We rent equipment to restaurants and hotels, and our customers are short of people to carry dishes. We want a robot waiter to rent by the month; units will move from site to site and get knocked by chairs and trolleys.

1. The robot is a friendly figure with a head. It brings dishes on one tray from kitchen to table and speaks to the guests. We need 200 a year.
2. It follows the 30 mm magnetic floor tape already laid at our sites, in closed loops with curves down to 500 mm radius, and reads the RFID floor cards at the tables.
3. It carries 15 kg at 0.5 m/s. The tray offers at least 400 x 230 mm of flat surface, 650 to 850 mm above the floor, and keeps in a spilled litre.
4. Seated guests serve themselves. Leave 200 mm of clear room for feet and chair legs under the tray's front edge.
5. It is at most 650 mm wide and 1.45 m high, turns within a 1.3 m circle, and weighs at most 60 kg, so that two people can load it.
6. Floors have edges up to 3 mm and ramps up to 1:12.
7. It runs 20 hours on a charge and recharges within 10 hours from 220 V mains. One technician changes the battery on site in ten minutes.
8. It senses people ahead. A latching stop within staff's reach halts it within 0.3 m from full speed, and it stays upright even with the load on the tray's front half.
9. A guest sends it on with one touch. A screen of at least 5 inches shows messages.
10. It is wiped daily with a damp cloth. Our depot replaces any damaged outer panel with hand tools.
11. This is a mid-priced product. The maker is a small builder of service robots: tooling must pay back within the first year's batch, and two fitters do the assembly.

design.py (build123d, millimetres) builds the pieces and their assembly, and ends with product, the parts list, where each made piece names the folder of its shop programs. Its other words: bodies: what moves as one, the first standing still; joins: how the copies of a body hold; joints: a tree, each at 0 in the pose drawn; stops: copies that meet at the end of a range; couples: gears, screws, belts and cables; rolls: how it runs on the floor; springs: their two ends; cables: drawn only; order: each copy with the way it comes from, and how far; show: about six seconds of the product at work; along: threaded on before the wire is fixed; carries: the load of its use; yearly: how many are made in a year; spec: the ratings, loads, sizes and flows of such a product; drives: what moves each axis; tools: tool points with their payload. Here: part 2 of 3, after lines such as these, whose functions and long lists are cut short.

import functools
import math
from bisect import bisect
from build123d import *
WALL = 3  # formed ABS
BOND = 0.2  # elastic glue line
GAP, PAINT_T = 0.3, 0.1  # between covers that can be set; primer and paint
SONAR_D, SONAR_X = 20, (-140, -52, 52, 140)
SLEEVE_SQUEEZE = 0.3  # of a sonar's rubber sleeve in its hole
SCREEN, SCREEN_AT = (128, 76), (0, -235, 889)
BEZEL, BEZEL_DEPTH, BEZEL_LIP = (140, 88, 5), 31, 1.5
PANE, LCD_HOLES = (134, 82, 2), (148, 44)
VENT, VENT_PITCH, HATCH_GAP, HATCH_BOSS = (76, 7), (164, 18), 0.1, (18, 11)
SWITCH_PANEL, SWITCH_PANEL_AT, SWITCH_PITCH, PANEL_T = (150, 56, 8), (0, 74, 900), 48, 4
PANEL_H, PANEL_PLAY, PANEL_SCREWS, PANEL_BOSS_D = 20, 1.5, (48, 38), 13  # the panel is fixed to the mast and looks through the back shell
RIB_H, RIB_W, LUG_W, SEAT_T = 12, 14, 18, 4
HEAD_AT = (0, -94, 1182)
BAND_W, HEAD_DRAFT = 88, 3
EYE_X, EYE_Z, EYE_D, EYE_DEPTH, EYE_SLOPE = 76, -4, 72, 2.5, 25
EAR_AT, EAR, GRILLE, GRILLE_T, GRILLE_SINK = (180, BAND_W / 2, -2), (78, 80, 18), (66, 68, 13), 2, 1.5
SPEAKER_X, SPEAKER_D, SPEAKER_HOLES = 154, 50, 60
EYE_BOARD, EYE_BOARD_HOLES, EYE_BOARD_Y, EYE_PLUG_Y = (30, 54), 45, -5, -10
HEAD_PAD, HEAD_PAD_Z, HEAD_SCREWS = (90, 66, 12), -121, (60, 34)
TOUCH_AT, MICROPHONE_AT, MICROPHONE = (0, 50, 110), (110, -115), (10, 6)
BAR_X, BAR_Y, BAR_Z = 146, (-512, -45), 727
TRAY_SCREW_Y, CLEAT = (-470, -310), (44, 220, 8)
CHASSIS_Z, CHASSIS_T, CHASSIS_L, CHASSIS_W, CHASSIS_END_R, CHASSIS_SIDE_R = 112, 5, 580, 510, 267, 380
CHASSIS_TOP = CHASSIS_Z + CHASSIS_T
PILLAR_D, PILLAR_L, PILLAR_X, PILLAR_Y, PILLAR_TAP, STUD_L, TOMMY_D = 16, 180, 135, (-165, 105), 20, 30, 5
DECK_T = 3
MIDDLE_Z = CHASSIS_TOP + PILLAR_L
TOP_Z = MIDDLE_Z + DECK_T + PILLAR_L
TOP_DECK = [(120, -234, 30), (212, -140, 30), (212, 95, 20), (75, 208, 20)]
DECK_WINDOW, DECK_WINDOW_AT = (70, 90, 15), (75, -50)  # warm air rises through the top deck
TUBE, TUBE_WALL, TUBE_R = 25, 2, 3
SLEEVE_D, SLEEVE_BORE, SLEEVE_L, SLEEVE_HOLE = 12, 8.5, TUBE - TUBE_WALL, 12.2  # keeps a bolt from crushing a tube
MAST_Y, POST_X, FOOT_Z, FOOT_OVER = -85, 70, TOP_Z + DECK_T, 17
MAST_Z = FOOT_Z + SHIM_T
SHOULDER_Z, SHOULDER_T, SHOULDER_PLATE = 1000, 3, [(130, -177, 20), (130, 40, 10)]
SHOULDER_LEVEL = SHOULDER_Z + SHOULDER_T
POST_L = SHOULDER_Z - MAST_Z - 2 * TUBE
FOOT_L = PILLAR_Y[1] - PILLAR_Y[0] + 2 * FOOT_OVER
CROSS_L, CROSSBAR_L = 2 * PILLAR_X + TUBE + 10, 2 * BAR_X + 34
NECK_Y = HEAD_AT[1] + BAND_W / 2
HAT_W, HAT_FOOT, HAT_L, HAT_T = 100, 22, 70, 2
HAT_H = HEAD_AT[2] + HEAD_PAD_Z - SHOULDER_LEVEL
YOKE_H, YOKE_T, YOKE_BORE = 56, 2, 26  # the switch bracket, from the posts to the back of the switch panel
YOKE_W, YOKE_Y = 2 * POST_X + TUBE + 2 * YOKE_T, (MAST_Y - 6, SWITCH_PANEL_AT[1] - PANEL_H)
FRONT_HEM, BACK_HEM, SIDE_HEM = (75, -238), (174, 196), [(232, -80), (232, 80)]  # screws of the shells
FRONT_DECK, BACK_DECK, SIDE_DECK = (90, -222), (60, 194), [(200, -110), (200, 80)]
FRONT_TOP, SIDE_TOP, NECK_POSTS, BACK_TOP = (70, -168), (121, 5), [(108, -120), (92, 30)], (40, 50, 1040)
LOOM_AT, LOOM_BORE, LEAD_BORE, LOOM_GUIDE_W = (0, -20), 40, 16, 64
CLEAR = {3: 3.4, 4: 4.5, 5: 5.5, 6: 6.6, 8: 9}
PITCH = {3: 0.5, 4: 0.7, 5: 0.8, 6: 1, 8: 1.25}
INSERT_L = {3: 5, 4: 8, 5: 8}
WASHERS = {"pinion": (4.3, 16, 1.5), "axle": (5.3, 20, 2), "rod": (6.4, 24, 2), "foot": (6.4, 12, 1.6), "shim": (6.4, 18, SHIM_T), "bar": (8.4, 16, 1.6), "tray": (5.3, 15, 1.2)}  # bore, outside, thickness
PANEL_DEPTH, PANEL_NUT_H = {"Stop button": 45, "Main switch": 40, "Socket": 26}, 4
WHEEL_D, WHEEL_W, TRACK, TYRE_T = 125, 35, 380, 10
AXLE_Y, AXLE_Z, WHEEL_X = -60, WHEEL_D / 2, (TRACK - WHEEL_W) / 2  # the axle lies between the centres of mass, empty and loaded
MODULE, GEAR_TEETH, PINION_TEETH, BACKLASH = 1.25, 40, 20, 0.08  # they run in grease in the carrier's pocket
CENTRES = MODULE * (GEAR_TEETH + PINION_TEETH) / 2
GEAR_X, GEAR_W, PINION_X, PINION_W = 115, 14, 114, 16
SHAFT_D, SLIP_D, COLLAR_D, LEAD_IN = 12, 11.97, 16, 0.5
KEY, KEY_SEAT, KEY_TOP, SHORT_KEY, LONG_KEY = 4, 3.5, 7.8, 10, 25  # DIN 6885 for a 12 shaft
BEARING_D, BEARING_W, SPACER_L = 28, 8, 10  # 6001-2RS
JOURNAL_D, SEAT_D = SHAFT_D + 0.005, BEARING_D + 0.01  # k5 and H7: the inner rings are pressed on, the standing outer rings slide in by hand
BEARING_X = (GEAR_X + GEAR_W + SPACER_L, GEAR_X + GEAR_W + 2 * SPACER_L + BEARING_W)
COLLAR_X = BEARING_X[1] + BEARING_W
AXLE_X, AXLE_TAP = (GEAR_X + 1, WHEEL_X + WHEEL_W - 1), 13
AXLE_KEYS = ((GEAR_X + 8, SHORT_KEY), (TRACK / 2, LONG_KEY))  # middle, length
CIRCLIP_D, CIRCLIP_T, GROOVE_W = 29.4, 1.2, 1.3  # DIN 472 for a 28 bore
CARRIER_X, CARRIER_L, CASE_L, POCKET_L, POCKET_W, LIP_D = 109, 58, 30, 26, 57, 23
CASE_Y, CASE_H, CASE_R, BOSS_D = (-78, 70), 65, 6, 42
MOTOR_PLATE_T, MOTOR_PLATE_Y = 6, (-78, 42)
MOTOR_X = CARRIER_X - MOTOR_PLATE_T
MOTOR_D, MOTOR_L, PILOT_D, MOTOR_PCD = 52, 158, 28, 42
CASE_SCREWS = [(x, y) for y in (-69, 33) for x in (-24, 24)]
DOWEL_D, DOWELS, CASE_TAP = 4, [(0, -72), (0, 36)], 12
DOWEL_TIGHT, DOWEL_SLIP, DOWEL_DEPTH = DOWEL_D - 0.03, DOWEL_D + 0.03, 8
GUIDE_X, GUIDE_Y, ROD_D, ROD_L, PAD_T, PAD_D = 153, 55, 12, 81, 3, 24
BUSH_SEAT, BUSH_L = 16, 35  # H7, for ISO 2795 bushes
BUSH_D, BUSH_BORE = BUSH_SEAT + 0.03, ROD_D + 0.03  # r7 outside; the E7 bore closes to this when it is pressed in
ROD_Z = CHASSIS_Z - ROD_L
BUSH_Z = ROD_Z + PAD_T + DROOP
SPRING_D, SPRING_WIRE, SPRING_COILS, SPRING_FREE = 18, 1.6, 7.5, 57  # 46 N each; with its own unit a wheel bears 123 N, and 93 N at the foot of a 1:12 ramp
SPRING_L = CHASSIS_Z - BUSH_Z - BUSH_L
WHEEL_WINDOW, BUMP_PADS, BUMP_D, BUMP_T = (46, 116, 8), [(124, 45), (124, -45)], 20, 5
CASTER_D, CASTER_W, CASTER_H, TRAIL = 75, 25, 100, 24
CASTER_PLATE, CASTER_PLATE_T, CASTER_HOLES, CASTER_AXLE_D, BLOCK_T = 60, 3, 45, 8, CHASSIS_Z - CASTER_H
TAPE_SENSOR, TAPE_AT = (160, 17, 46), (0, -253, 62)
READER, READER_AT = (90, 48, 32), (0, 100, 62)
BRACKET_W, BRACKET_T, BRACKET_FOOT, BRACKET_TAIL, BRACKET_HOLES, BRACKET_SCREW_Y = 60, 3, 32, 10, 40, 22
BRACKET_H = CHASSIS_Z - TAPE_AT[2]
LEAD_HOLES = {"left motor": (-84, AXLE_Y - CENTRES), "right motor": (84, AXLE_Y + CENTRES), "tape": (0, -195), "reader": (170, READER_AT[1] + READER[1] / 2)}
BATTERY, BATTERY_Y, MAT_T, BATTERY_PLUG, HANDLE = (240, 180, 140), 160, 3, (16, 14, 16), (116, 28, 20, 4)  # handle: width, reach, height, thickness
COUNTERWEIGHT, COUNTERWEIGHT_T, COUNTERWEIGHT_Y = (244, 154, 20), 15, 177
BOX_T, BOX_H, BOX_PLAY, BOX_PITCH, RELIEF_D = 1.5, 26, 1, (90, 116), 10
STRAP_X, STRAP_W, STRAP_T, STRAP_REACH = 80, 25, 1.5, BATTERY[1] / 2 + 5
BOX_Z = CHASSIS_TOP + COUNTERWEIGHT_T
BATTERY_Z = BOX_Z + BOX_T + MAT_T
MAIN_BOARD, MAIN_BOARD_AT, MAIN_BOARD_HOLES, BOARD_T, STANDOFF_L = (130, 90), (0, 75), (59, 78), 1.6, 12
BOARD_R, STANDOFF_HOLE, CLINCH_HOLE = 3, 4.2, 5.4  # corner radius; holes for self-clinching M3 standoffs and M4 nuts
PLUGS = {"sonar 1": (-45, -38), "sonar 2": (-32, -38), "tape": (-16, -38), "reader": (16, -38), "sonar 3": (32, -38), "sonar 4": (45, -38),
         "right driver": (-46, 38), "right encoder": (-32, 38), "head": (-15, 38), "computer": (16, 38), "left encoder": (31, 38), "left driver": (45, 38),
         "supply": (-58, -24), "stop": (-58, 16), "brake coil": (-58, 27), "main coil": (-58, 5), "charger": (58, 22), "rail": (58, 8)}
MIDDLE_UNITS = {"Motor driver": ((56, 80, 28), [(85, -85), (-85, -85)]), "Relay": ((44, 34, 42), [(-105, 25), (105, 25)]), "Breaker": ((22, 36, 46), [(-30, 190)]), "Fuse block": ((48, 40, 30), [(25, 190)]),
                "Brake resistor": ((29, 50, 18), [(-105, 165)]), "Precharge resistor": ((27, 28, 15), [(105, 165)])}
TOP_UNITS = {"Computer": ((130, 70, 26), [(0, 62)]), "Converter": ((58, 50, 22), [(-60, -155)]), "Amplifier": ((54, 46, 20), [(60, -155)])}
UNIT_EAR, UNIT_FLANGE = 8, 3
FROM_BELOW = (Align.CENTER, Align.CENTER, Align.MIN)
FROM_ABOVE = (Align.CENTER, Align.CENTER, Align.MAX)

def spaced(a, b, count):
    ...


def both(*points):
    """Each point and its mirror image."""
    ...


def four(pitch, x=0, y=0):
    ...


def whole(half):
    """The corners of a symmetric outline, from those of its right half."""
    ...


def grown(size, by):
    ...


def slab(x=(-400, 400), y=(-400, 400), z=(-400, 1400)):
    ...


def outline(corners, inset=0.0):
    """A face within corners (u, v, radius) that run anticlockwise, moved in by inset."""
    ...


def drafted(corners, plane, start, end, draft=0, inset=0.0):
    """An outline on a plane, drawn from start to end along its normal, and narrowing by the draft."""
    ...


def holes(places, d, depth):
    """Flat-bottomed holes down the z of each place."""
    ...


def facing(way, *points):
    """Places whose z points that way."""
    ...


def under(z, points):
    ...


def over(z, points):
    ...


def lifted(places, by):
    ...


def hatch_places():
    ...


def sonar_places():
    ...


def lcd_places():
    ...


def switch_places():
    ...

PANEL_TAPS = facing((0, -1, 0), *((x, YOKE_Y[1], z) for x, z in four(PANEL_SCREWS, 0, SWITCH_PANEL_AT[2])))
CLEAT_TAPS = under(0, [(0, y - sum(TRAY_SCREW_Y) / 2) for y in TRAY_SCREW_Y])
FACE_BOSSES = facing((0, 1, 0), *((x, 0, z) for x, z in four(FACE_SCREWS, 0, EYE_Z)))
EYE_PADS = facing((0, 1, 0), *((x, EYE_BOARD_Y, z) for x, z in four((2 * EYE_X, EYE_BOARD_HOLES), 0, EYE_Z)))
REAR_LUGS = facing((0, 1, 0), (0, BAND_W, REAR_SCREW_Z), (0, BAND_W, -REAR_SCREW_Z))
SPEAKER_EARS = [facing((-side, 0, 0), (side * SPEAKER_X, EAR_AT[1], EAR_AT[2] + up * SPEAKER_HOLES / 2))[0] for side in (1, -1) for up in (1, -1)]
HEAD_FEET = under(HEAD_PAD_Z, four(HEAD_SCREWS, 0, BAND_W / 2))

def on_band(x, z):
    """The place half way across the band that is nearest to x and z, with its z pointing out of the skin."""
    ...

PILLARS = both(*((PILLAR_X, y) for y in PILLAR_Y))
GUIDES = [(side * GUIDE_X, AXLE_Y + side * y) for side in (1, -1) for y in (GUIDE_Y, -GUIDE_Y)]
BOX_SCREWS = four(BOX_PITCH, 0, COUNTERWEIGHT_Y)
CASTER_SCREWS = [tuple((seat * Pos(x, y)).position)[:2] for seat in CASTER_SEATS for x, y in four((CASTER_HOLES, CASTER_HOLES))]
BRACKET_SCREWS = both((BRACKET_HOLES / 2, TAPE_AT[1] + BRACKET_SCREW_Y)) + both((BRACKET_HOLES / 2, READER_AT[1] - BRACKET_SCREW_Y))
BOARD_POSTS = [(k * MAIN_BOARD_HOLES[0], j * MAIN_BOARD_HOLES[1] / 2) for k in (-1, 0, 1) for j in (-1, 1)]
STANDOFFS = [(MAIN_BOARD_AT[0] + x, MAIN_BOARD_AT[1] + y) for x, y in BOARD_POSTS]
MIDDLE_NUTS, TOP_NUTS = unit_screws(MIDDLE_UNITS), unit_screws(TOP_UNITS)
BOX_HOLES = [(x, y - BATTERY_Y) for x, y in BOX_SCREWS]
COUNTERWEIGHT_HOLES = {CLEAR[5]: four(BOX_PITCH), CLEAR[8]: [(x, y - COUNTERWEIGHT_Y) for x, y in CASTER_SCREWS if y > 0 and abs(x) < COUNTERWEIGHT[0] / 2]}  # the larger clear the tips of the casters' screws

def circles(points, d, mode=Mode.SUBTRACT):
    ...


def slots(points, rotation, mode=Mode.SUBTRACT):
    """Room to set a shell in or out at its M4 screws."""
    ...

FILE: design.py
def make_top_deck():
    with BuildPart() as part:
        with BuildSketch():
            add(outline(whole(TOP_DECK)))
            with Locations(*both(DECK_WINDOW_AT)):
                RectangleRounded(*DECK_WINDOW, mode=Mode.SUBTRACT)
            circles(PILLARS, CLEAR[6])
            circles([LOOM_AT], LOOM_BORE + 4)
            circles(TOP_NUTS, CLINCH_HOLE)
            slots(both(FRONT_DECK, BACK_DECK), 90)
            slots(both(*SIDE_DECK), 0)
        extrude(amount=DECK_T)
    return part.part


def tapped_ends(length, thread, depth):
    """A blind tapped hole in each end of a piece along z."""
    ends = over(length, [(0, 0)]) + under(0, [(0, 0)])
    holes(ends, thread, depth)
    holes(ends, thread - PITCH[thread], depth + 4 * PITCH[thread])


def make_pillar():
    with BuildPart() as part:
        Cylinder(PILLAR_D / 2, PILLAR_L, align=FROM_BELOW)
        chamfer(part.edges().filter_by(GeomType.CIRCLE), LEAD_IN)
        tapped_ends(PILLAR_L, 6, PILLAR_TAP)
        holes(facing((1, 0, 0), (PILLAR_D, 0, PILLAR_L / 2)), TOMMY_D, 2 * PILLAR_D)  # for a tommy bar
    return part.part


# square tubes of the mast along x, from their middles: length, then each upright hole's place and its sizes in the lower and the upper wall
TUBES = {"Mast foot": (FOOT_L, [(side * (FOOT_L / 2 - FOOT_OVER), CLEAR[6], SLEEVE_HOLE) for side in (1, -1)]),
         "Mast cross tube": (CROSS_L, []),
         "Mast post": (POST_L, [(0, 5, 5)]),  # vent for welding
         "Crossbar": (CROSSBAR_L, [(side * BAR_X, CLEAR[8], SLEEVE_HOLE) for side in (1, -1)]),
         "Tray bar": (BAR_Y[1] - BAR_Y[0], [*((y - sum(BAR_Y) / 2, CLEAR[8], SLEEVE_HOLE) for y in (MAST_Y - TUBE, MAST_Y + TUBE)),
                                            *((y - sum(BAR_Y) / 2, CLEAR[5], CLEAR[5]) for y in TRAY_SCREW_Y)])}


def tube(name):
    length, drilled = TUBES[name]
    with BuildPart() as part:
        with BuildSketch(Plane.YZ):
            RectangleRounded(TUBE, TUBE, TUBE_R)
            RectangleRounded(*grown((TUBE, TUBE, TUBE_R), -TUBE_WALL), mode=Mode.SUBTRACT)
        extrude(amount=length / 2, both=True)
        for x, lower, upper in drilled:
            holes(over(0, [(x, 0)]), lower, TUBE)
            holes(under(0, [(x, 0)]), upper, TUBE)
    return part.part


def make_mast_foot():
    return tube("Mast foot")


def make_mast_cross_tube():
    return tube("Mast cross tube")


def make_mast_post():
    return tube("Mast post")


def make_crossbar():
    return tube("Crossbar")


def make_tray_bar():
    return tube("Tray bar")


def make_shoulder_plate():
    with BuildPart() as part:
        with BuildSketch():
            add(outline(whole(SHOULDER_PLATE)))
            with Locations((0, NECK_Y + 25)):
                RectangleRounded(84, HAT_L + 30, 10, mode=Mode.SUBTRACT)
            with Locations((0, -130)):
                RectangleRounded(150, 44, 15, mode=Mode.SUBTRACT)
            circles(both(*NECK_POSTS), CLEAR[4] + 0.5)
            slots(both(FRONT_TOP), 90)
            slots(both(SIDE_TOP), 0)
        extrude(amount=SHOULDER_T)
    return part.part


def make_loom_guide():
    """About the loom; its tail is welded on the rear crossbar."""
    with BuildPart() as part:
        with BuildSketch():
            add(outline(whole([(LOOM_GUIDE_W / 2, MAST_Y + TUBE - LOOM_AT[1] - 6, 3), (LOOM_GUIDE_W / 2, LOOM_GUIDE_W / 2, 20)])))
            circles([(0, 0)], LOOM_BORE + 4)
        extrude(amount=DECK_T)
    return part.part


def bent(points, t, plane, width):
    """Sheet of thickness t, bent at a radius of t along a middle line."""
    with BuildPart() as part:
        with BuildSketch(plane):
            with BuildLine() as line:
                FilletPolyline(*points, radius=1.5 * t)
            trace(line_width=t)
        extrude(amount=width / 2, both=True)
    return part.part


HAT_HOLES = [(0, 0, 32), *((x, y, 6) for x, y in four(HEAD_SCREWS))]


def make_head_bracket():
    x, low, high = (HAT_W - HAT_T) / 2, HAT_T / 2, HAT_H - HAT_T / 2
    with BuildPart() as part:
        add(bent([(-HAT_W / 2 - HAT_FOOT, low), (-x, low), (-x, high), (x, high), (x, low), (HAT_W / 2 + HAT_FOOT, low)], HAT_T, Plane.XZ, HAT_L))
        for x, y, d in HAT_HOLES:
            holes(over(HAT_H, [(x, y)]), d, HAT_T)
    return part.part


YOKE_HOLES = [*((k * SWITCH_PITCH, 0, YOKE_BORE) for k in (-1, 0, 1)), *((x, y, CLEAR[4]) for x, y in four(PANEL_SCREWS))]


def make_switch_bracket():
    """About the middle of the face that carries the switch panel; its legs run along z, and are welded to the posts."""
    x, end = (YOKE_W - YOKE_T) / 2, YOKE_Y[1] - YOKE_Y[0]
    with BuildPart() as part:
        add(bent([(-x, end), (-x, YOKE_T / 2), (x, YOKE_T / 2), (x, end)], YOKE_T, Plane.XZ, YOKE_H))
        for x, y, d in YOKE_HOLES:
            holes(over(YOKE_T, [(x, y)]), d, YOKE_T)
    return part.part


def make_caster_block():
    with BuildPart() as part:
        with BuildSketch():
            Rectangle(CASTER_PLATE, CASTER_PLATE)
            circles(four((CASTER_HOLES, CASTER_HOLES)), CLEAR[6])
        extrude(amount=BLOCK_T)
    return part.part


def make_counterweight():
    """It balances the tray's load, and carries the battery at the height of the hatch's sill."""
    with BuildPart() as part:
        with BuildSketch():
            RectangleRounded(*COUNTERWEIGHT)
            for d, points in COUNTERWEIGHT_HOLES.items():
                circles(points, d)
        extrude(amount=COUNTERWEIGHT_T)
    return part.part


def make_sensor_bracket():
    """About the middle between the sensor's screws; its foot lies under the chassis plate."""
    with BuildPart() as part:
        add(bent([(BRACKET_T / 2, -BRACKET_TAIL), (BRACKET_T / 2, BRACKET_H - BRACKET_T / 2), (BRACKET_FOOT, BRACKET_H - BRACKET_T / 2)], BRACKET_T, Plane.YZ, BRACKET_W))
        holes(facing((0, -1, 0), *both((BRACKET_HOLES / 2, 0, 0))), CLEAR[4], BRACKET_T)
        holes(over(BRACKET_H, both((BRACKET_HOLES / 2, BRACKET_SCREW_Y))), CLEAR[5], BRACKET_T)
    return part.part


BOX = (BATTERY[0] + 2 * (BOX_PLAY + BOX_T), BATTERY[1] + 2 * (BOX_PLAY + BOX_T))  # outside
BOX_FLANGES = (BOX[0] - 8 * BOX_T, BOX[1] - 8 * BOX_T)  # lengths, clear of the corners


def make_battery_box():
    """A floor with three walls, open toward the hatch."""
    with BuildPart() as part:
        for across, length, plane in zip(BOX, BOX_FLANGES[::-1], (Plane.XZ, Plane.YZ)):
            edge = (across - BOX_T) / 2
            add(bent([(-edge, BOX_H), (-edge, BOX_T / 2), (edge, BOX_T / 2), (edge, BOX_H)], BOX_T, plane, length))
        add(slab(y=(BOX_FLANGES[1] / 2, 400)), mode=Mode.SUBTRACT)
        holes(over(BOX_T, BOX_HOLES), CLEAR[5], BOX_T)
    return part.part


def make_battery_mat():
    """The battery slides on it, over the heads of the box's screws, which keep the mat in place."""
    with BuildPart() as part:
        with BuildSketch():
            RectangleRounded(BATTERY[0] - 4, BOX_FLANGES[1], 5)
            circles(BOX_HOLES, RELIEF_D)
        extrude(amount=MAT_T)
    return part.part


# ================================================================== drive unit: z runs out along the axle and x down
BUSH_FACES = [Location((AXLE_Z - BUSH_Z - BUSH_L, y, GUIDE_X - CARRIER_X), (0, -90, 0)) for y in (GUIDE_Y, -GUIDE_Y)]
MOTOR_HOLES = [(MOTOR_PCD / 2 * math.cos(a), MOTOR_PCD / 2 * math.sin(a)) for a in (math.radians(45 + 90 * k) for k in range(4))]
GROOVE_Z = BEARING_X[0] - CARRIER_X - GROOVE_W - 0.1


def carrier_nose():
    """The bearing boss and the two ears that slide on the guide rods."""
    with BuildSketch() as plan:
        Circle(BOSS_D / 2)
        with Locations((AXLE_Z - BUSH_Z - BUSH_L / 2, 0)):
            RectangleRounded(BUSH_L, 2 * CASE_Y[1] - 4, 3)
        fillet(plan.vertices().filter_by(lambda v: abs(math.hypot(v.X, v.Y) - BOSS_D / 2) < 0.01 and abs(v.Y) > 1), 12)
    return plan.sketch


def gear_pocket():
    with BuildSketch() as plan:
        SlotCenterPoint((0, -CENTRES / 2), (0, 0), POCKET_W)
    return plan.sketch


def case_plan(span):
    return outline([(CASE_H / 2, span[0], CASE_R), (CASE_H / 2, span[1], CASE_R), (-CASE_H / 2, span[1], CASE_R), (-CASE_H / 2, span[0], CASE_R)])


def make_carrier():
    with BuildPart() as part:
        extrude(case_plan(CASE_Y), CASE_L, (0, 0, 1))
        extrude(carrier_nose(), CARRIER_L, (0, 0, 1))
        extrude(gear_pocket(), POCKET_L, mode=Mode.SUBTRACT)
        holes(under(0, [(0, 0)]), LIP_D, CARRIER_L)
        holes(under(0, [(0, 0)]), SEAT_D, COLLAR_X - CARRIER_X)  # for 6001 bearings
        holes(under(GROOVE_Z, [(0, 0)]), CIRCLIP_D, GROOVE_W)
        holes(BUSH_FACES, BUSH_SEAT, BUSH_L)
        mouths = [e for e in part.edges().filter_by(GeomType.CIRCLE) if (round(2 * e.radius), round(e.arc_center.Z)) == (BEARING_D, POCKET_L) or round(2 * e.radius) == BUSH_SEAT and e.arc_center.X < 0]
        chamfer(mouths, LEAD_IN)
        holes(under(0, CASE_SCREWS), 5, CASE_TAP)
        holes(under(0, CASE_SCREWS), 5 - PITCH[5], CASE_TAP + 3)
        holes(under(0, DOWELS), DOWEL_TIGHT, DOWEL_DEPTH)
        holes(under(0, DOWELS), DOWEL_D - 0.2, DOWEL_DEPTH + 1)
    return part.part


def make_motor_plate():
    with BuildPart() as part:
        with BuildSketch():
            add(case_plan(MOTOR_PLATE_Y))
            circles([(0, -CENTRES)], PILOT_D)  # pilot of the 52 mm gearhead
            circles(CASE_SCREWS + [(x, y - CENTRES) for x, y in MOTOR_HOLES], CLEAR[5])
            circles(DOWELS, DOWEL_SLIP)
        extrude(amount=MOTOR_PLATE_T)
        chamfer([e for e in part.edges().filter_by(GeomType.CIRCLE).group_by(Axis.Z)[0] if abs(e.radius - PILOT_D / 2) < 0.01], LEAD_IN)
    return part.part


def keyseats(keys):
    for middle, length in keys:
        with BuildSketch(Plane.YZ.offset(KEY_SEAT)) as seat:
            with Locations((0, middle)):
                SlotOverall(length, KEY, rotation=90)
        extrude(seat.sketch, KEY, mode=Mode.SUBTRACT)


def axle_profile():
    """Radius and z of each corner of the axle's outside, from the gear's end."""
    slip, seat, collar = SLIP_D / 2, JOURNAL_D / 2, COLLAR_D / 2
    start, end = AXLE_X
    corners = [(slip - LEAD_IN, start), (slip, start + LEAD_IN), (slip, BEARING_X[0] - 2), (seat, BEARING_X[0] - 1), (seat, COLLAR_X), (collar, COLLAR_X),
               (collar, WHEEL_X), (slip, WHEEL_X), (slip, end - LEAD_IN), (slip - LEAD_IN, end)]
    return [(r, x - start) for r, x in corners]


def make_axle():
    length = AXLE_X[1] - AXLE_X[0]
    with BuildPart() as part:
        with BuildSketch(Plane.XZ):
            Polygon((0, 0), *axle_profile(), (0, length), align=None)
        revolve(axis=Axis.Z)
        keyseats([(x - AXLE_X[0], size) for x, size in AXLE_KEYS])
        tapped_ends(length, 5, AXLE_TAP)
    return part.part


def keyed_bore(length):
    holes(under(0, [(0, 0)]), SHAFT_D, length)
    add(slab((0, KEY_TOP), (-KEY / 2, KEY / 2), (0, length)), mode=Mode.SUBTRACT)
    for end in over(length, [(0, 0)]) + under(0, [(0, 0)]):
        with Locations(end):
            Cone(SHAFT_D / 2, SHAFT_D / 2 + LEAD_IN, LEAD_IN, align=FROM_ABOVE, mode=Mode.SUBTRACT)


def spur(teeth, width):
    """An involute spur gear of 20 degrees, with a tooth on +x."""
    pitch = MODULE * teeth / 2
    base, tip, root = pitch * math.cos(math.radians(20)), pitch + MODULE, pitch - 1.25 * MODULE
    involute = lambda r: math.tan(a := math.acos(min(base / r, 1))) - a
    half = lambda r: (math.pi * MODULE / 2 - BACKLASH) / (2 * pitch) + involute(pitch) - involute(r)
    at = lambda r, a: (r * math.cos(a), r * math.sin(a))
    radii = spaced(max(base, root + 0.1), tip, 5)
    with BuildPart() as part:
        with BuildSketch():
            with BuildLine():
                for k in range(teeth):
                    a, step = 2 * math.pi * k / teeth, 2 * math.pi / teeth
                    for side in (-1, 1):
                        Line(at(root, a + side * half(radii[0])), at(radii[0], a + side * half(radii[0])))
                        Spline([at(r, a + side * half(r)) for r in radii])
                    ThreePointArc(at(tip, a - half(tip)), at(tip, a), at(tip, a + half(tip)))
                    ThreePointArc(at(root, a + half(radii[0])), at(root, a + step / 2), at(root, a + step - half(radii[0])))
            make_face()
        extrude(amount=width)
        keyed_bore(width)
    return part.part


def make_gear():
    return spur(GEAR_TEETH, GEAR_W)


def make_pinion():
    return spur(PINION_TEETH, PINION_W)


def ring(bore, outside, length, edge=0):
    with BuildPart() as part:
        Cylinder(outside / 2, length, align=FROM_BELOW)
        if edge:
            chamfer(part.edges().filter_by(GeomType.CIRCLE), edge)
        Hole(bore / 2)
    return part.part


SPACER_BORE = SHAFT_D + 0.2


def make_spacer():
    return ring(SPACER_BORE, COLLAR_D, SPACER_L)


def make_crush_sleeve():
    return ring(SLEEVE_BORE, SLEEVE_D, SLEEVE_L)


def make_guide_rod():
    with BuildPart() as part:
        Cylinder(ROD_D / 2, ROD_L, align=FROM_BELOW)
        chamfer(part.edges().filter_by(GeomType.CIRCLE), LEAD_IN)
        tapped_ends(ROD_L, 6, PILLAR_TAP)
    return part.part


def make_spring():
    return ring(SPRING_D - 2 * SPRING_WIRE, SPRING_D, SPRING_L)


def make_rebound_pad():
    return ring(ROD_D + 0.2, PAD_D, PAD_T)


# ================================================================== circuit boards
def board(size, posts):
    with BuildPart() as part:
        with BuildSketch():
            RectangleRounded(*size, BOARD_R)
            circles(posts, 3.2)
        extrude(amount=BOARD_T)
    return part.part


def make_main_board():
    return board(MAIN_BOARD, BOARD_POSTS)


EYE_POSTS = [(0, side * EYE_BOARD_HOLES / 2) for side in (1, -1)]


def make_eye_board():
    return board(EYE_BOARD, EYE_POSTS)


# ================================================================== bought parts
def hex_socket(z, across_flats, depth):
    with BuildSketch(Plane.XY.offset(z)) as key:
        RegularPolygon(across_flats / 2, 6, major_radius=False)
    extrude(key.sketch, -depth, mode=Mode.SUBTRACT)


@functools.cache
def make_cap_screw(d, length):
    """ISO 4762."""
    head, key = {3: (5.5, 2.5), 4: (7, 3), 5: (8.5, 4), 6: (10, 5), 8: (13, 6)}[d]
    with BuildPart() as part:
        Cylinder(head / 2, d, align=FROM_BELOW)
        Cylinder(d / 2, length, align=FROM_ABOVE)
        chamfer(part.edges().sort_by(Axis.Z)[0:1] + part.edges().sort_by(Axis.Z)[-1:], d / 10)
        hex_socket(d, key, 0.55 * d)
    return part.part


@functools.cache
def make_button_screw(d, length):
    """ISO 7380."""
    head, key = {3: (5.7, 2), 4: (7.6, 2.5), 5: (9.5, 3), 6: (10.5, 4)}[d]
    high = 0.55 * d
    with BuildPart() as part:
        with BuildSketch(Plane.XZ):
            with BuildLine():
                Polyline((0.62 * key, high), (0, high), (0, -length), (0.4 * d, -length), (d / 2, d / 10 - length), (d / 2, 0), (head / 2, 0), (head / 2, 0.15 * high))
                RadiusArc((head / 2, 0.15 * high), (0.62 * key, high), -0.7 * head)
            make_face()
        revolve(axis=Axis.Z)
        hex_socket(high, key, 0.6 * high)
    return part.part


def make_stud():
    with BuildPart() as part:
        Cylinder(3, STUD_L, align=FROM_ABOVE)
        chamfer(part.edges().filter_by(GeomType.CIRCLE), 0.6)
    return part.part


def nut(d, across_flats, height):
    with BuildPart() as part:
        with BuildSketch():
            RegularPolygon(across_flats / 2, 6, major_radius=False)
            Circle(d / 2, mode=Mode.SUBTRACT)
        extrude(amount=height)
    return part.part


def make_lock_nut():
    """ISO 7040, M8."""
    with BuildPart() as part:
        add(nut(8, 13, 6.8))
        add(ring(8, 12.2, 9.2))
    return part.part


@functools.cache
def make_insert(thread):
    with BuildPart() as part:
        Cylinder((thread + 1) / 2, INSERT_L[thread], align=FROM_ABOVE)
        Hole(thread / 2)
    return part.part


def make_dowel():
    with BuildPart() as part:
        Cylinder(DOWEL_D / 2, 12, align=FROM_BELOW)
        chamfer(part.edges().filter_by(GeomType.CIRCLE), 0.4)
    return part.part


@functools.cache
def make_key(length):
    with BuildPart() as part:
        with BuildSketch(Plane.YZ.offset(KEY_SEAT)):
            SlotOverall(length, KEY, rotation=90)
        extrude(amount=KEY)
    return part.part


def make_circlip():
    with BuildPart() as part:
        with BuildSketch():
            Circle(CIRCLIP_D / 2)
            Circle(BEARING_D / 2 - 2, mode=Mode.SUBTRACT)
            Rectangle(BEARING_D, 6, align=(Align.MIN, Align.CENTER), mode=Mode.SUBTRACT)
        extrude(amount=CIRCLIP_T)
    return part.part


def make_bump_pad():
    with BuildPart() as part:
        Cone(0.42 * BUMP_D, BUMP_D / 2, BUMP_T, align=FROM_ABOVE)
    return part.part


def make_gearmotor():
    """Planetary gearhead, motor and encoder; the mounting face lies at z = 0."""
    with BuildPart() as part:
        with BuildSketch(Plane.XZ):
            r = MOTOR_D / 2
            Polygon((0, -14), (9, -14), (9, -8), (7.55, -8), (7.55, 3), (PILOT_D / 2 - 0.02, 3), (PILOT_D / 2 - 0.02, 0), (r, 0), (r, -52), (r - 2, -52), (r - 2, -56), (r, -56),
                    (r, 20 - MOTOR_L), (r - 3, 20 - MOTOR_L), (r - 3, 2 - MOTOR_L), (r - 5, -MOTOR_L), (0, -MOTOR_L), align=None)
        revolve(axis=Axis.Z)
        with Locations((0, 0, -MOTOR_L)):
            Box(10, 20, 4, align=FROM_ABOVE)  # keyed socket for motor and encoder
        holes(over(0, MOTOR_HOLES), 5, 10)
    return part.part


def make_gearmotor_shaft():
    shoulder = PINION_X - MOTOR_X
    end = shoulder + PINION_W - 1
    with BuildPart() as part:
        with BuildSketch(Plane.XZ):
            Polygon((0, -13.9), (8.9, -13.9), (8.9, -8.1), (7.5, -8.1), (7.5, shoulder), (SLIP_D / 2, shoulder), (SLIP_D / 2, end - LEAD_IN), (SLIP_D / 2 - LEAD_IN, end), (0, end), align=None)
        revolve(axis=Axis.Z)
        keyseats([(shoulder + PINION_W / 2, SHORT_KEY)])
        holes(over(end, [(0, 0)]), 4, 10)
    return part.part


def make_wheel_core():
    with BuildPart() as part:
        Cylinder(WHEEL_D / 2 - TYRE_T, WHEEL_W, align=FROM_BELOW)
        for z in (0, WHEEL_W / 2 + 4):
            add(Pos(0, 0, z) * ring(30, WHEEL_D - 2 * TYRE_T - 10, WHEEL_W / 2 - 4), mode=Mode.SUBTRACT)
        with PolarLocations(31, 6):
            Hole(9)
        keyed_bore(WHEEL_W)
    return part.part


def make_tyre():
    with BuildPart() as part:
        Cylinder(WHEEL_D / 2, WHEEL_W, align=FROM_BELOW)
        fillet(part.edges().filter_by(GeomType.CIRCLE), 5)
        Hole(WHEEL_D / 2 - TYRE_T)
    return part.part


def make_caster_plate():
    """The plate and the fork of a caster stand on the floor under its swivel."""
    with BuildPart() as part:
        with BuildSketch(Plane.XY.offset(CASTER_H)):
            RectangleRounded(CASTER_PLATE, CASTER_PLATE, 6)
            circles(four((CASTER_HOLES, CASTER_HOLES)), CLEAR[6])
        extrude(amount=-CASTER_PLATE_T)
        with BuildSketch(Plane.XZ.shift_origin((0, 0, CASTER_H))):
            Polygon((0, -2), (20, -2), (20, -7), (5, -7), (5, -13.1), (9, -13.1), (9, -15), (0, -15), align=None)
        revolve(axis=Axis.Z)
    return part.part


def make_caster_fork():
    crown, inside = CASTER_H - 13, CASTER_W / 2 + 0.2
    with BuildPart() as part:
        with Locations((0, 0, crown)):
            Cylinder(20, 5.95, align=FROM_BELOW)
        holes(over(CASTER_H, [(0, 0)]), 10.1, 20)
        leg = [(-15, crown + 1, 0), (TRAIL - 6, CASTER_D / 2 - 10, 6), (TRAIL + 11, CASTER_D / 2 - 10, 6), (15, crown + 1, 0)]
        add(drafted(leg, Plane.YZ, inside, inside + 2))
        add(drafted(leg, Plane.YZ, -inside - 2, -inside))
        with Locations(Location((0, TRAIL, CASTER_D / 2), (0, 90, 0))):
            Cylinder(CASTER_AXLE_D / 2, CASTER_W + 8)
    return part.part


def make_caster_wheel():
    with BuildPart() as part:
        Cylinder(CASTER_D / 2, CASTER_W)
        fillet(part.edges().filter_by(GeomType.CIRCLE), 5)
        for z in (-CASTER_W / 2, CASTER_W / 2 - 4):
            add(Pos(0, 0, z) * ring(20, CASTER_D - 20, 4), mode=Mode.SUBTRACT)
        Hole(CASTER_AXLE_D / 2 + 0.05)
    return part.part


SENSOR_TAPS = facing((0, 1, 0), *both((BRACKET_HOLES / 2, 0, 0)))


def make_tape_sensor():
    w, d, h = TAPE_SENSOR
    with BuildPart() as part:
        add(slab((-w / 2, w / 2), (-d, 0), (18 - h, 18)))
        chamfer(part.edges(), 1)
        add(slab((-7, 7), (0, 5), (-26, -18)))  # keyed socket
        holes(SENSOR_TAPS, 4, 9)
    return part.part


def make_card_reader():
    w, d, h = READER
    with BuildPart() as part:
        add(slab((-w / 2, w / 2), (-d, 0), (10 - h, 10)))
        chamfer(part.edges(), 2)
        add(slab((-w / 2 - 5, -w / 2), (-d / 2 - 7, -d / 2 + 7), (-10, -2)))  # keyed socket
        holes(SENSOR_TAPS, 4, 9)
    return part.part


def make_sonar():
    with BuildPart() as part:
        Cylinder(SONAR_D / 2 + SLEEVE_SQUEEZE, 22, align=FROM_ABOVE)
        add(ring(15, SONAR_D + 3, 2, 0.8))
        Cylinder(7, 1.2, align=FROM_BELOW)
        with Locations((0, 0, -22)):
            Box(10, 6, 6, align=FROM_ABOVE)  # keyed socket
    return part.part


def make_battery():
    with BuildPart() as part:
        Box(*BATTERY, align=FROM_BELOW)
        fillet(part.edges(), 3)
        with Locations((0, BATTERY[1] / 2, 0.7 * BATTERY[2])):
            Box(*BATTERY_PLUG, align=(Align.CENTER, Align.MIN, Align.MAX))  # XT60 socket, behind the hatch
        width, reach, height, t = HANDLE
        loop = whole([(width / 2, BATTERY[1] / 2 - 2 * t, 0), (width / 2, BATTERY[1] / 2 + reach, 12)])
        with BuildSketch(Plane.XY.offset(0.3 * BATTERY[2])):
            add(outline(loop))
            add(outline(loop, t), mode=Mode.SUBTRACT)
        extrude(amount=height)
    return part.part


def make_strap():
    top, low, high = BATTERY_Z + BATTERY[2], CHASSIS_Z, BOX_Z + BOX_H + 4
    half = [(STRAP_REACH, low, 0.2), (STRAP_REACH, high, 20), (BATTERY[1] / 2, top, 3)]
    with BuildPart() as part:
        add(drafted(whole(half), Plane.YZ, -STRAP_W / 2, STRAP_W / 2, 0, -STRAP_T))
        add(drafted(whole(half), Plane.YZ, -STRAP_W, STRAP_W), mode=Mode.SUBTRACT)
    return part.part


@functools.cache
def make_grommet(bore, sheet):
    with BuildPart() as part:
        add(Pos(0, 0, -1.5) * ring(bore, bore + 7, sheet + 3, 0.7))
        add(ring(bore + 4, bore + 10, sheet), mode=Mode.SUBTRACT)
    return part.part


def unit(size, fins=0):
    w, d, h = size
    with BuildPart() as part:
        with BuildSketch():
            RectangleRounded(w, d + 4 * UNIT_EAR, 4)
            circles([(0, side * (d / 2 + UNIT_EAR)) for side in (1, -1)], CLEAR[4])
        extrude(amount=UNIT_FLANGE)
        Box(w, d, h - 8, align=FROM_BELOW)
        with Locations((0, 0, h)):
            Box(w - 4, 12, 8, align=FROM_ABOVE)
        if fins:
            with Locations(*((0, side * (d / 4 + 4), h - 2) for side in (1, -1))), GridLocations((w - 2) / (fins - 1), 0, fins, 1):
                Box(2, d / 2 - 8, 6, align=FROM_ABOVE)
    return part.part


def make_lcd():
    """The glass looks along z; the flange bears at z = 0."""
    with BuildPart() as part:
        with BuildSketch():
            RectangleRounded(LCD_HOLES[0] + 10, LCD_HOLES[1] + 16, 3)
            circles(four(LCD_HOLES), CLEAR[3])
        extrude(amount=-1.6)
        Box(PANE[0] - 1, PANE[1] - 1, BEZEL_DEPTH - BEZEL_LIP - BOND - PANE[2] - 1, align=FROM_BELOW)
        Box(24, 10, 8, align=FROM_ABOVE)  # keyed socket
    return part.part


def panel_part(head_d, head_h, length, stem=0):
    """A 22 mm panel fitting with an M22 x 1 barrel; its collar bears at z = 0."""
    with BuildPart() as part:
        Cylinder(14, 3, align=FROM_BELOW)
        Cylinder(11, 18, align=FROM_ABOVE)
        Cylinder(10, length, align=FROM_ABOVE)
        Cylinder(9, 3 + stem, align=FROM_BELOW)
        with Locations((0, 0, 3 + stem)):
            Cylinder(head_d / 2, head_h, align=FROM_BELOW)
        fillet(part.edges().sort_by(Axis.Z)[-1], head_h / 2)
    return part.part


def make_speaker():
    """It sounds along z."""
    with BuildPart() as part:
        with BuildSketch():
            Circle(SPEAKER_D / 2)
            SlotCenterToCenter(SPEAKER_HOLES, 9, rotation=90)
            circles([(0, side * SPEAKER_HOLES / 2) for side in (1, -1)], CLEAR[3])
        extrude(amount=-1.6)
        Cone(12, SPEAKER_D / 2 - 1, 11, align=FROM_ABOVE)
        Cylinder(14, 19, align=FROM_ABOVE)
        Cone(5, SPEAKER_D / 2 - 4, 6, align=FROM_ABOVE, mode=Mode.SUBTRACT)
    return part.part


def make_touch_sensor():
    with BuildPart() as part:
        Box(36, 50, 1, align=FROM_ABOVE)
        Box(16, 12, 5, align=FROM_ABOVE)
    return part.part


def make_microphone():
    with BuildPart() as part:
        Cylinder(MICROPHONE[0] / 2, MICROPHONE[1], align=FROM_ABOVE)
    return part.part


def make_bush():
    return ring(BUSH_BORE, BUSH_D, BUSH_L, 0.4)


def make_inner_ring():
    return ring(SHAFT_D, 17.1, BEARING_W)


def make_outer_ring():
    return ring(17.7, BEARING_D, BEARING_W, 0.3)


@functools.cache
def make_washer(name):
    return ring(*WASHERS[name])


def make_standoff():
    return ring(3, STANDOFF_HOLE, STANDOFF_L)


def make_clinch_nut():
    with BuildPart() as part:
        Cylinder(3.95, 2, align=FROM_BELOW)
        Cylinder(CLINCH_HOLE / 2, 0.9, align=FROM_ABOVE)
        Hole(2)
    return part.part


def make_panel_nut():
    return nut(22, 27, PANEL_NUT_H)


def make_stop_button():
    return panel_part(40, 10, PANEL_DEPTH["Stop button"], 9)


def make_main_switch():
    return panel_part(22, 6, PANEL_DEPTH["Main switch"])


def make_socket():
    return panel_part(20, 3, PANEL_DEPTH["Socket"])


# ================================================================== places
HOME, ABOUT_TURN, HEAD = Location(), Rot(0, 0, 180), Pos(HEAD_AT)
UP, DOWN, LEFT, RIGHT, AHEAD, BEHIND = (0, 0, 1), (0, 0, -1), (1, 0, 0), (-1, 0, 0), (0, -1, 0), (0, 1, 0)
SIDES = ((1, "left", 1), (2, "right", -1))  # number of the copies, name, sign of x


def on_axle(x, y=0, turn=0):
    return Location((x, y, AXLE_Z), (0, 90, 0)) * Rot(0, 0, turn)


def on_motor(x):
    return on_axle(x, -CENTRES, 180 / PINION_TEETH)


def twice(*places):
    """Places in the left drive unit, then the same in the right."""
    return [Pos(0, AXLE_Y) * turn * place for turn in (HOME, ABOUT_TURN) for place in places]


def in_head(places):
    return [HEAD * place for place in places]

def sideways(x, y, z):
    return [HEAD * Plane((side * x, y, z), (0, side, 0), (side, 0, 0)).location for side in (1, -1)]


BRACKETS = [Pos(TAPE_AT), Pos(READER_AT) * ABOUT_TURN]
BAR_BOLTS = both(*((BAR_X, MAST_Y + k * TUBE) for k in (-1, 1)))
TRAY_SCREWS = both(*((BAR_X, y) for y in TRAY_SCREW_Y))
CLEATS = [Pos(x, y, BAR_Z + TUBE) for x, y in both((BAR_X, sum(TRAY_SCREW_Y) / 2))]
REAR_PLACE = HEAD * Pos(0, BAND_W, 0) * ABOUT_TURN
EYE_BOARDS = in_head(Location((x, EYE_BOARD_Y + BOARD_T, z), (90, 0, 0)) for x, z in both((EYE_X, EYE_Z)))
HATCH_BOSSES = lifted(hatch_places(), -WALL - BOND)
MICROPHONE_BACK = (on_band(*MICROPHONE_AT) * Pos(0, 0, -MICROPHONE[1])).position
HEAD_SOCKET = HEAD * under(HEAD_PAD_Z, [(0, BAND_W / 2)])[0]
UNITS = {name: (size, over(z, places)) for units, z in ((MIDDLE_UNITS, MIDDLE_Z + DECK_T), (TOP_UNITS, FOOT_Z)) for name, (size, places) in units.items()}
WASHER_T = {name: size[2] for name, size in WASHERS.items()}

# screws: standard, thread, length, places
SCREWS = {
    "Motor screw, thread lock": ("ISO4762", 5, 12, twice(*(on_axle(CARRIER_X, -CENTRES) * p for p in over(0, MOTOR_HOLES)))),
    "Case screw, thread lock": ("ISO4762", 5, 16, twice(*(on_axle(MOTOR_X) * p for p in under(0, CASE_SCREWS)))),
    "Pinion screw, thread lock": ("ISO7380", 4, 10, twice(on_motor(PINION_X + PINION_W + WASHER_T["pinion"]))),
    "Axle screw, thread lock": ("ISO7380", 5, 12, twice(on_axle(GEAR_X - WASHER_T["axle"]) * Rot(180, 0, 0), on_axle(WHEEL_X + WHEEL_W + WASHER_T["axle"]))),
    "Rod screw, thread lock": ("ISO4762", 6, 20, over(CHASSIS_TOP, GUIDES) + under(ROD_Z - WASHER_T["rod"], GUIDES)),
    "Caster screw, thread lock": ("ISO7380", 6, 20, under(CASTER_H - CASTER_PLATE_T, CASTER_SCREWS)),
    "Sensor screw, nylon patch": ("ISO7380", 4, 10, [bracket * p for bracket in BRACKETS for p in lifted(SENSOR_TAPS, BRACKET_T)]),
    "Bracket screw, thread lock": ("ISO7380", 5, 8, under(CHASSIS_Z - BRACKET_T, BRACKET_SCREWS)),
    "Box screw, thread lock": ("ISO7380", 5, 25, over(BOX_Z + BOX_T, BOX_SCREWS)),
    "Pillar screw, thread lock": ("ISO4762", 6, 20, under(CHASSIS_Z, PILLARS)),
    "Unit screw, thread lock": ("ISO7380", 4, 10, over(MIDDLE_Z + DECK_T + UNIT_FLANGE, MIDDLE_NUTS) + over(FOOT_Z + UNIT_FLANGE, TOP_NUTS)),
    "Board screw": ("ISO7380", 3, 6, over(MIDDLE_Z + STANDOFF_L + BOARD_T, STANDOFFS)),
    "Mast screw, thread lock": ("ISO4762", 6, 45, over(MAST_Z + TUBE + WASHER_T["foot"], PILLARS)),
    "Bar bolt": ("ISO4762", 8, 65, over(BAR_Z + TUBE + WASHER_T["bar"], BAR_BOLTS)),
    "Screen screw": ("ISO7380", 3, 6, lifted(lcd_places(), BOARD_T)),
    "Hem screw": ("ISO7380", 4, 12, under(CHASSIS_Z, both(FRONT_HEM) + both(*SIDE_HEM) + both(BACK_HEM))),
    "Deck screw": ("ISO7380", 4, 10, under(TOP_Z, both(FRONT_DECK) + both(*SIDE_DECK) + both(BACK_DECK))),
    "Panel screw": ("ISO7380", 4, 8, lifted(PANEL_TAPS, YOKE_T)),
    "Shoulder screw": ("ISO7380", 4, 10, under(SHOULDER_Z, both(FRONT_TOP) + both(*NECK_POSTS) + both(SIDE_TOP))),
    "Nape screw": ("ISO7380", 4, 10, lifted(facing(BEHIND, *both(BACK_TOP)), SEAT_T)),
    "Hatch screw": ("ISO7380", 4, 14, lifted(hatch_places(), WALL + HATCH_GAP + PAINT_T)),
    "Speaker screw": ("ISO7380", 3, 6, in_head(lifted(SPEAKER_EARS, BOARD_T))),
    "Eye screw": ("ISO7380", 3, 6, in_head(lifted(EYE_PADS, BOARD_T))),
    "Face screw": ("ISO7380", 4, 10, in_head(lifted(FACE_BOSSES, SEAT_T))),
    "Rear cover screw": ("ISO7380", 4, 10, in_head(lifted(REAR_LUGS, SEAT_T))),
    "Head screw, thread lock": ("ISO4762", 5, 10, in_head(lifted(HEAD_FEET, HAT_T))),
    "Tray screw, thread lock": ("ISO7380", 5, 35, under(BAR_Z - WALL - WASHER_T["tray"], TRAY_SCREWS)),
}
# heat-set inserts: thread, then the places in each printed piece
INSERTS = {
    3: {"Screen bezel-1": lcd_places(), "Eye carrier-1": in_head(EYE_PADS), "Left speaker seat-1": in_head(SPEAKER_EARS[:2]), "Right speaker seat-1": in_head(SPEAKER_EARS[2:])},
    4: {"Front hem rib-1": under(CHASSIS_TOP, both(FRONT_HEM)), "Front deck rib-1": under(FOOT_Z, both(FRONT_DECK)), "Front top rib-1": under(SHOULDER_LEVEL, both(FRONT_TOP)),
        **{f"{name.capitalize()} {piece}-1": under(z, [(sign * x, y) for x, y in points]) for _, name, sign in SIDES
           for piece, z, points in (("hem rail", CHASSIS_TOP, SIDE_HEM), ("deck rib", FOOT_Z, SIDE_DECK), ("top rib", SHOULDER_LEVEL, [SIDE_TOP]))},
        "Back hem rib-1": under(CHASSIS_TOP, both(BACK_HEM)), "Back deck rib-1": under(FOOT_Z, both(BACK_DECK)), "Switch panel-1": PANEL_TAPS,
        **{f"Hatch boss-{k}": [place] for k, place in enumerate(HATCH_BOSSES, 1)},
        "Neck collar-1": under(SHOULDER_LEVEL, both(*NECK_POSTS)) + facing(BEHIND, *both(BACK_TOP)),
        "Eye carrier-1": in_head(FACE_BOSSES), "Head spine-1": in_head(REAR_LUGS)},
    5: {"Head foot-1": in_head(HEAD_FEET), **{f"Tray cleat-{k}": [cleat * p for p in CLEAT_TAPS] for k, cleat in enumerate(CLEATS, 1)}},
}
SET_INSERTS = [(f"Insert M{thread}-{k}", host, place) for thread, hosts in INSERTS.items() for k, (host, place) in enumerate(((h, p) for h in hosts for p in hosts[h]), 1)]


def screws(name):
    standard, thread, length, places = SCREWS[name]
    return [place * (make_cap_screw if standard == "ISO4762" else make_button_screw)(thread, length) for place in places]


def inserts(thread):
    return [place * make_insert(thread) for places in INSERTS[thread].values() for place in places]


def each(piece, places):
    return [place * piece for place in places]


def modules(name, fins=0):
    size, places = UNITS[name]
    return each(unit(size, fins), places)


# ================================================================== cables
def way(vector):
    return [round(v, 4) for v in vector]


def cable(d, *corners, finish="black rubber", last="frame"):
    """A cable from terminal to terminal, bent at four diameters round each corner; its last two bends and its end lie on the body named."""
    points = [Vector(c) for c in dict.fromkeys(map(tuple, corners))]
    legs = [(b - a).normalized() for a, b in zip(points, points[1:])]
    through = [(points[0], legs[0])]
    for corner, a, b in zip(points[1:], legs, legs[1:]):
        reach = 4 * d * math.tan(math.radians(a.get_angle(b)) / 2)
        through += [(corner - a * reach, a), (corner + b * reach, b)]
    through.append((points[-1], legs[-1]))
    return {"d": d, "finish": finish, "through": [[last if k >= len(through) - 5 else "frame", way(point), way(leg)] for k, (point, leg) in enumerate(through)]}


def above(height):
    """A level at which leads cross over the middle deck."""
    return MIDDLE_Z + DECK_T + height


def arch(start, end, z):
    """Up or down to the level z, across, and on to the end."""
    return [start, (*start[:2], z), (*end[:2], z), end]


def terminal(name, across=0, copy=0):
    size, places = UNITS[name]
    return tuple(places[copy].position + Vector(across, 0, size[2]))


def plug(name):
    return MAIN_BOARD_AT[0] + PLUGS[name][0], MAIN_BOARD_AT[1] + PLUGS[name][1], MIDDLE_Z + STANDOFF_L + BOARD_T


def loom(i, j, z):
    """A place in the bundle that rises through the decks' grommets."""
    return LOOM_AT[0] + 4 * i, LOOM_AT[1] + 4 * j, z


def to_panel(name, copy, i, j, across=0, up=0):
    x, y, z = switch_places()[copy].position + Vector(across, -PANEL_DEPTH[name], up)
    return [loom(i, j, BAR_Z + 25), (x, LOOM_AT[1] + 4 * j, 840), (x, LOOM_AT[1] + 4 * j, z), (x, y, z)]


def to_head(i, j, x, y):
    return [loom(i, j, 930), (x, NECK_Y + y, 1010), (x, NECK_Y + y, HEAD_AT[2] + HEAD_PAD_Z - 6)]


def to_motor(start, high, slot, low, name, sign, across):
    """The lead lies in a loose loop over the chassis, and slides in its grommet as the wheel springs."""
    x, y = LEAD_HOLES[f"{name} motor"]
    y += across
    return [*arch(start, loom(*slot, low), high), (-25 * sign, AXLE_Y - 90, low), (x, AXLE_Y - 90, low), (x, y, low), (x, y, AXLE_Z), (sign * (MOTOR_X - MOTOR_L - 4), y, AXLE_Z)]


def to_sonar(k, slot):
    end, behind = ((sonar_places()[k] * Pos(0, 0, z)).position for z in (-28, -50))
    return [*arch(plug(f"sonar {k + 1}"), loom(*slot, 250), above(74 + 4 * k)), (behind.X, behind.Y, 250), tuple(behind), tuple(end)]


def in_the_head(d, x, y, *corners):
    start = (x, BAND_W / 2 + y, HEAD_PAD_Z + PANEL_DEPTH["Socket"])
    return cable(d, *(Vector(HEAD_AT) + Vector(c) for c in (start, (*start[:2], corners[0][2]), *corners)))


BATTERY_SOCKET = (0, BATTERY_Y + BATTERY[1] / 2 + 9, BATTERY_Z + 0.7 * BATTERY[2])
SCREEN_SOCKET = (0, SCREEN_AT[1] + BEZEL_DEPTH + 8, SCREEN_AT[2])
TAPE_SOCKET = (0, TAPE_AT[1] + 5, TAPE_AT[2] - 22)
READER_SOCKET = (READER[0] / 2 + 5, READER_AT[1] + READER[1] / 2, READER_AT[2] - 6)
MAIN_SWITCH, STOP_BUTTON, CHARGE_SOCKET = ("Main switch", 0), ("Stop button", 1), ("Socket", 2)
RED_LEAD, GREY_LEAD = "#b02018 plastic", "#808080 plastic"

# Rails
#   25.6 V, 20 A   battery (its own protection) - breaker - fuse block
#   25.6 V, 15 A   fuse block - main relay, bridged by the precharge resistor - brake relay - two motor drivers - gearmotors (60 W; 3.3 A rated and 7.5 A at peak each)
#   25.6 V,  3 A   fuse block - main switch - main board and converter
#   12 V, 3 A      converter - computer, screen (through its lead from the computer) and amplifier
#   25.6 V,  1 A   main board - both relay coils, tape sensor and card reader
#   5 V, 0.5 A     main board - controller, encoders, sonars, touch sensor and eye boards
#   29.2 V, 5 A    charge socket - 7.5 A fuse in the fuse block - breaker - battery; the socket's third pin tells the main board to stay still
# The drivers speed up and brake at 0.3 m/s2 in ordinary running. The stop button opens the coil circuit of both relays on the main board, and the logic stays on.
# Either relay alone stops the drives, and the brake relay lays them on the brake resistor: from 0.5 m/s it brakes at 0.9 m/s2 at most, and stops in about 0.2 m.
# To start, the controller closes the brake relay, reads the drivers' rail as the precharge resistor fills it (0.6 A), and then closes the main relay.
# A rail that is live too early, or rises at once, shows a welded contact, and the robot stays still.
# Staff choose the table on a phone or tablet, through the computer's radio, or by voice; a touch on the head sends the robot home.
# Each driver, encoder, sonar, the tape sensor and the card reader has a cable and a plug of its own on the main board; plugs that are alike have the same pin-out.
# Eyes and touch sensor (main board), speakers (amplifier) and microphone (computer) are reached through the head socket.
BRAKE_RELAY, MAIN_RELAY = 0, 1
CABLES = [
    cable(7, BATTERY_SOCKET, (*BATTERY_SOCKET[:2], MIDDLE_Z), *arch((terminal("Breaker", -4)[0], BATTERY_SOCKET[1] - 12, 0), terminal("Breaker", -4), above(76))[1:], finish=RED_LEAD),
    cable(7, *arch(terminal("Breaker", 4), terminal("Fuse block", 16), above(150)), finish=RED_LEAD),
    cable(6, *arch(terminal("Fuse block", -17), terminal("Relay", 17, MAIN_RELAY), above(102)), finish=RED_LEAD),
    cable(4, *arch(terminal("Relay", 8, MAIN_RELAY), terminal("Precharge resistor"), above(70)), finish=RED_LEAD),
    cable(6, *arch(terminal("Relay", -2, MAIN_RELAY), terminal("Relay", -17, BRAKE_RELAY), above(96)), finish=RED_LEAD),
    cable(4, *arch(terminal("Relay", -10.5, BRAKE_RELAY), terminal("Brake resistor"), above(80)), finish=RED_LEAD),
    *(cable(6, *arch(terminal("Relay", 3.5 * sign, BRAKE_RELAY), terminal("Motor driver", -16 * sign, k - 1), above(70)), finish=RED_LEAD) for k, _, sign in SIDES),
    *(cable(5, *to_motor(terminal("Motor driver", 0, k - 1), above(44 + 6 * k), (-3 * sign, -1), 190, name, sign, 4), last=f"{name} carrier") for k, name, sign in SIDES),
    *(cable(4, *to_motor(plug(f"{name} encoder"), above(104 + 5 * k), (-3 * sign, 1), 165, name, sign, -4), finish=GREY_LEAD, last=f"{name} carrier") for k, name, sign in SIDES),
    *(cable(3.5, *arch(plug(f"{name} driver"), terminal("Motor driver", 16 * sign, k - 1), above(120)), finish=GREY_LEAD) for k, name, sign in SIDES),
    *(cable(3, *to_sonar(k, slot), finish=GREY_LEAD) for k, slot in enumerate(((-2.5, -3), (-0.8, -3.5), (0.8, -3.5), (2.5, -3)))),
    cable(4, *arch(plug("tape"), loom(-1, -1, 140), above(128)), (*LEAD_HOLES["tape"], 140), (*LEAD_HOLES["tape"], TAPE_SOCKET[2]), TAPE_SOCKET, finish=GREY_LEAD),
    cable(4, *arch(plug("reader"), loom(1, 1, 178), above(128)), (LEAD_HOLES["reader"][0], LOOM_AT[1], 178), (*LEAD_HOLES["reader"], 178), (*LEAD_HOLES["reader"], READER_SOCKET[2]),
          READER_SOCKET, finish=GREY_LEAD),
    cable(3.5, *arch(plug("brake coil"), terminal("Relay", 11, BRAKE_RELAY), above(62))),
    cable(3.5, *arch(plug("main coil"), terminal("Relay", -12, MAIN_RELAY), above(66))),
    cable(3.5, *arch(plug("rail"), terminal("Motor driver", -8, 0), above(60))),
    cable(4, *arch(terminal("Fuse block", 6), loom(3, 1, 0), above(138))[:3], *to_panel(*MAIN_SWITCH, 3, 1, -5), finish=RED_LEAD),
    cable(4, *arch(plug("supply"), loom(3, -1, 0), above(144))[:3], *to_panel(*MAIN_SWITCH, 3, -1, 5), finish=RED_LEAD),
    cable(4, *arch(terminal("Converter", -16), loom(-3, -1, 0), FOOT_Z + 70)[:3], *to_panel(*MAIN_SWITCH, -3, -1, 0, 6), finish=RED_LEAD),
    cable(4, *arch(plug("stop"), loom(1, 3, 0), above(150))[:3], *to_panel(*STOP_BUTTON, 1, 3)),
    cable(5, *arch(terminal("Fuse block", -4), loom(1, -1, 0), above(132))[:3], *to_panel(*CHARGE_SOCKET, 1, -1, 4), finish=RED_LEAD),
    cable(3.5, *arch(plug("charger"), loom(-3, 1, 0), above(156))[:3], *to_panel(*CHARGE_SOCKET, -3, 1, -4)),
    cable(3.5, *arch(plug("computer"), loom(-1, 3, 0), above(156))[:3], *arch(loom(-1, 3, 0), terminal("Computer", -10), FOOT_Z + 55)[1:], finish=GREY_LEAD),
    cable(4, *arch(terminal("Converter", 0), terminal("Computer", -40), FOOT_Z + 70), finish=RED_LEAD),
    cable(4, *arch(terminal("Converter", 16), terminal("Amplifier", -16), FOOT_Z + 45), finish=RED_LEAD),
    cable(3.5, *arch(terminal("Computer", 40), terminal("Amplifier", 0), FOOT_Z + 70)),
    cable(6, *arch(terminal("Computer", 25), loom(-1, 1, 790), FOOT_Z + 100), (0, -130, SCREEN_SOCKET[2]), SCREEN_SOCKET),
    cable(4, *arch(plug("head"), loom(1, -3, 0), above(162))[:3], *to_head(1, -3, 0, 4), finish=GREY_LEAD),
    cable(3.5, *arch(terminal("Amplifier", 16), loom(-1, -3, 0), FOOT_Z + 85)[:3], *to_head(-1, -3, 4, -3)),
    cable(3, *arch(terminal("Computer", -25), loom(-3, -3, 0), FOOT_Z + 85)[:3], *to_head(-3, -3, -4, -3)),
    *(in_the_head(3, 3 * sign, -6, (sign * EYE_X, 30, EYE_Z + EYE_PLUG_Y), (sign * EYE_X, EYE_BOARD_Y + BOARD_T, EYE_Z + EYE_PLUG_Y)) for _, _, sign in SIDES),
    *(in_the_head(3, 6 * sign, 0, (sign * (SPEAKER_X - 19), *EAR_AT[1:])) for _, _, sign in SIDES),
    in_the_head(3, -3, TOUCH_AT[1] - BAND_W / 2, (-3, TOUCH_AT[1], TOUCH_AT[2] - 5)),
    in_the_head(3, 3, 6, (MICROPHONE_BACK.X, MICROPHONE_BACK.Y, -70), tuple(MICROPHONE_BACK)),
]


# ================================================================== order of assembly
def copies(name, *numbers):
    return [f"{name}-{k}" for k in numbers]


def span(name, first, last):
    return copies(name, *range(first, last + 1))


def put(names, side=None, travel=0):
    return {"put": names, "from": way(side), "travel": travel} if side else {"put": names}


def along_axes(named, travel):
    """One step for each way that these copies point."""
    steps = {}
    for name, place in named:
        steps.setdefault(tuple(way(place.z_axis.direction)), []).append(name)
    return [put(names, side, travel) for side, names in steps.items()]


def screw_in(name, *numbers):
    _, _, length, places = SCREWS[name]
    return along_axes([(f"{name}-{k}", places[k - 1]) for k in numbers or range(1, len(places) + 1)], length + 3)


def screw_from_behind(name, shift, *numbers, drop=15):
    """Screws that are brought in through the open back, and driven upward."""
    return [{"put": [f"{name}-{k}"], "path": [[0, 0, -drop], [shift, 0, 0], [0, 400, 0]] if shift else [[0, 0, -drop], [0, 400, 0]]} for k in numbers]


def hung(name, side, travel, rise=1):
    """A shell is offered up a little high, and set down on its ribs."""
    return {"put": [name], "path": [[0, 0, rise], way(Vector(side) * travel)]}


def beside_spine(name, rise):
    return {"put": [name], "path": [[0, 0, rise], [50, 0, 0], [0, 100, 0]]}


def fitted(host, side, travel):
    """A printed piece gets its inserts on the bench, and then goes in."""
    return [{"group": host, "steps": [put([host]), *inserts_into(host)]}, put([f"@{host}"], side, travel)]


def inserts_into(host):
    return along_axes([(name, place) for name, owner, place in SET_INSERTS if owner == host], 14)
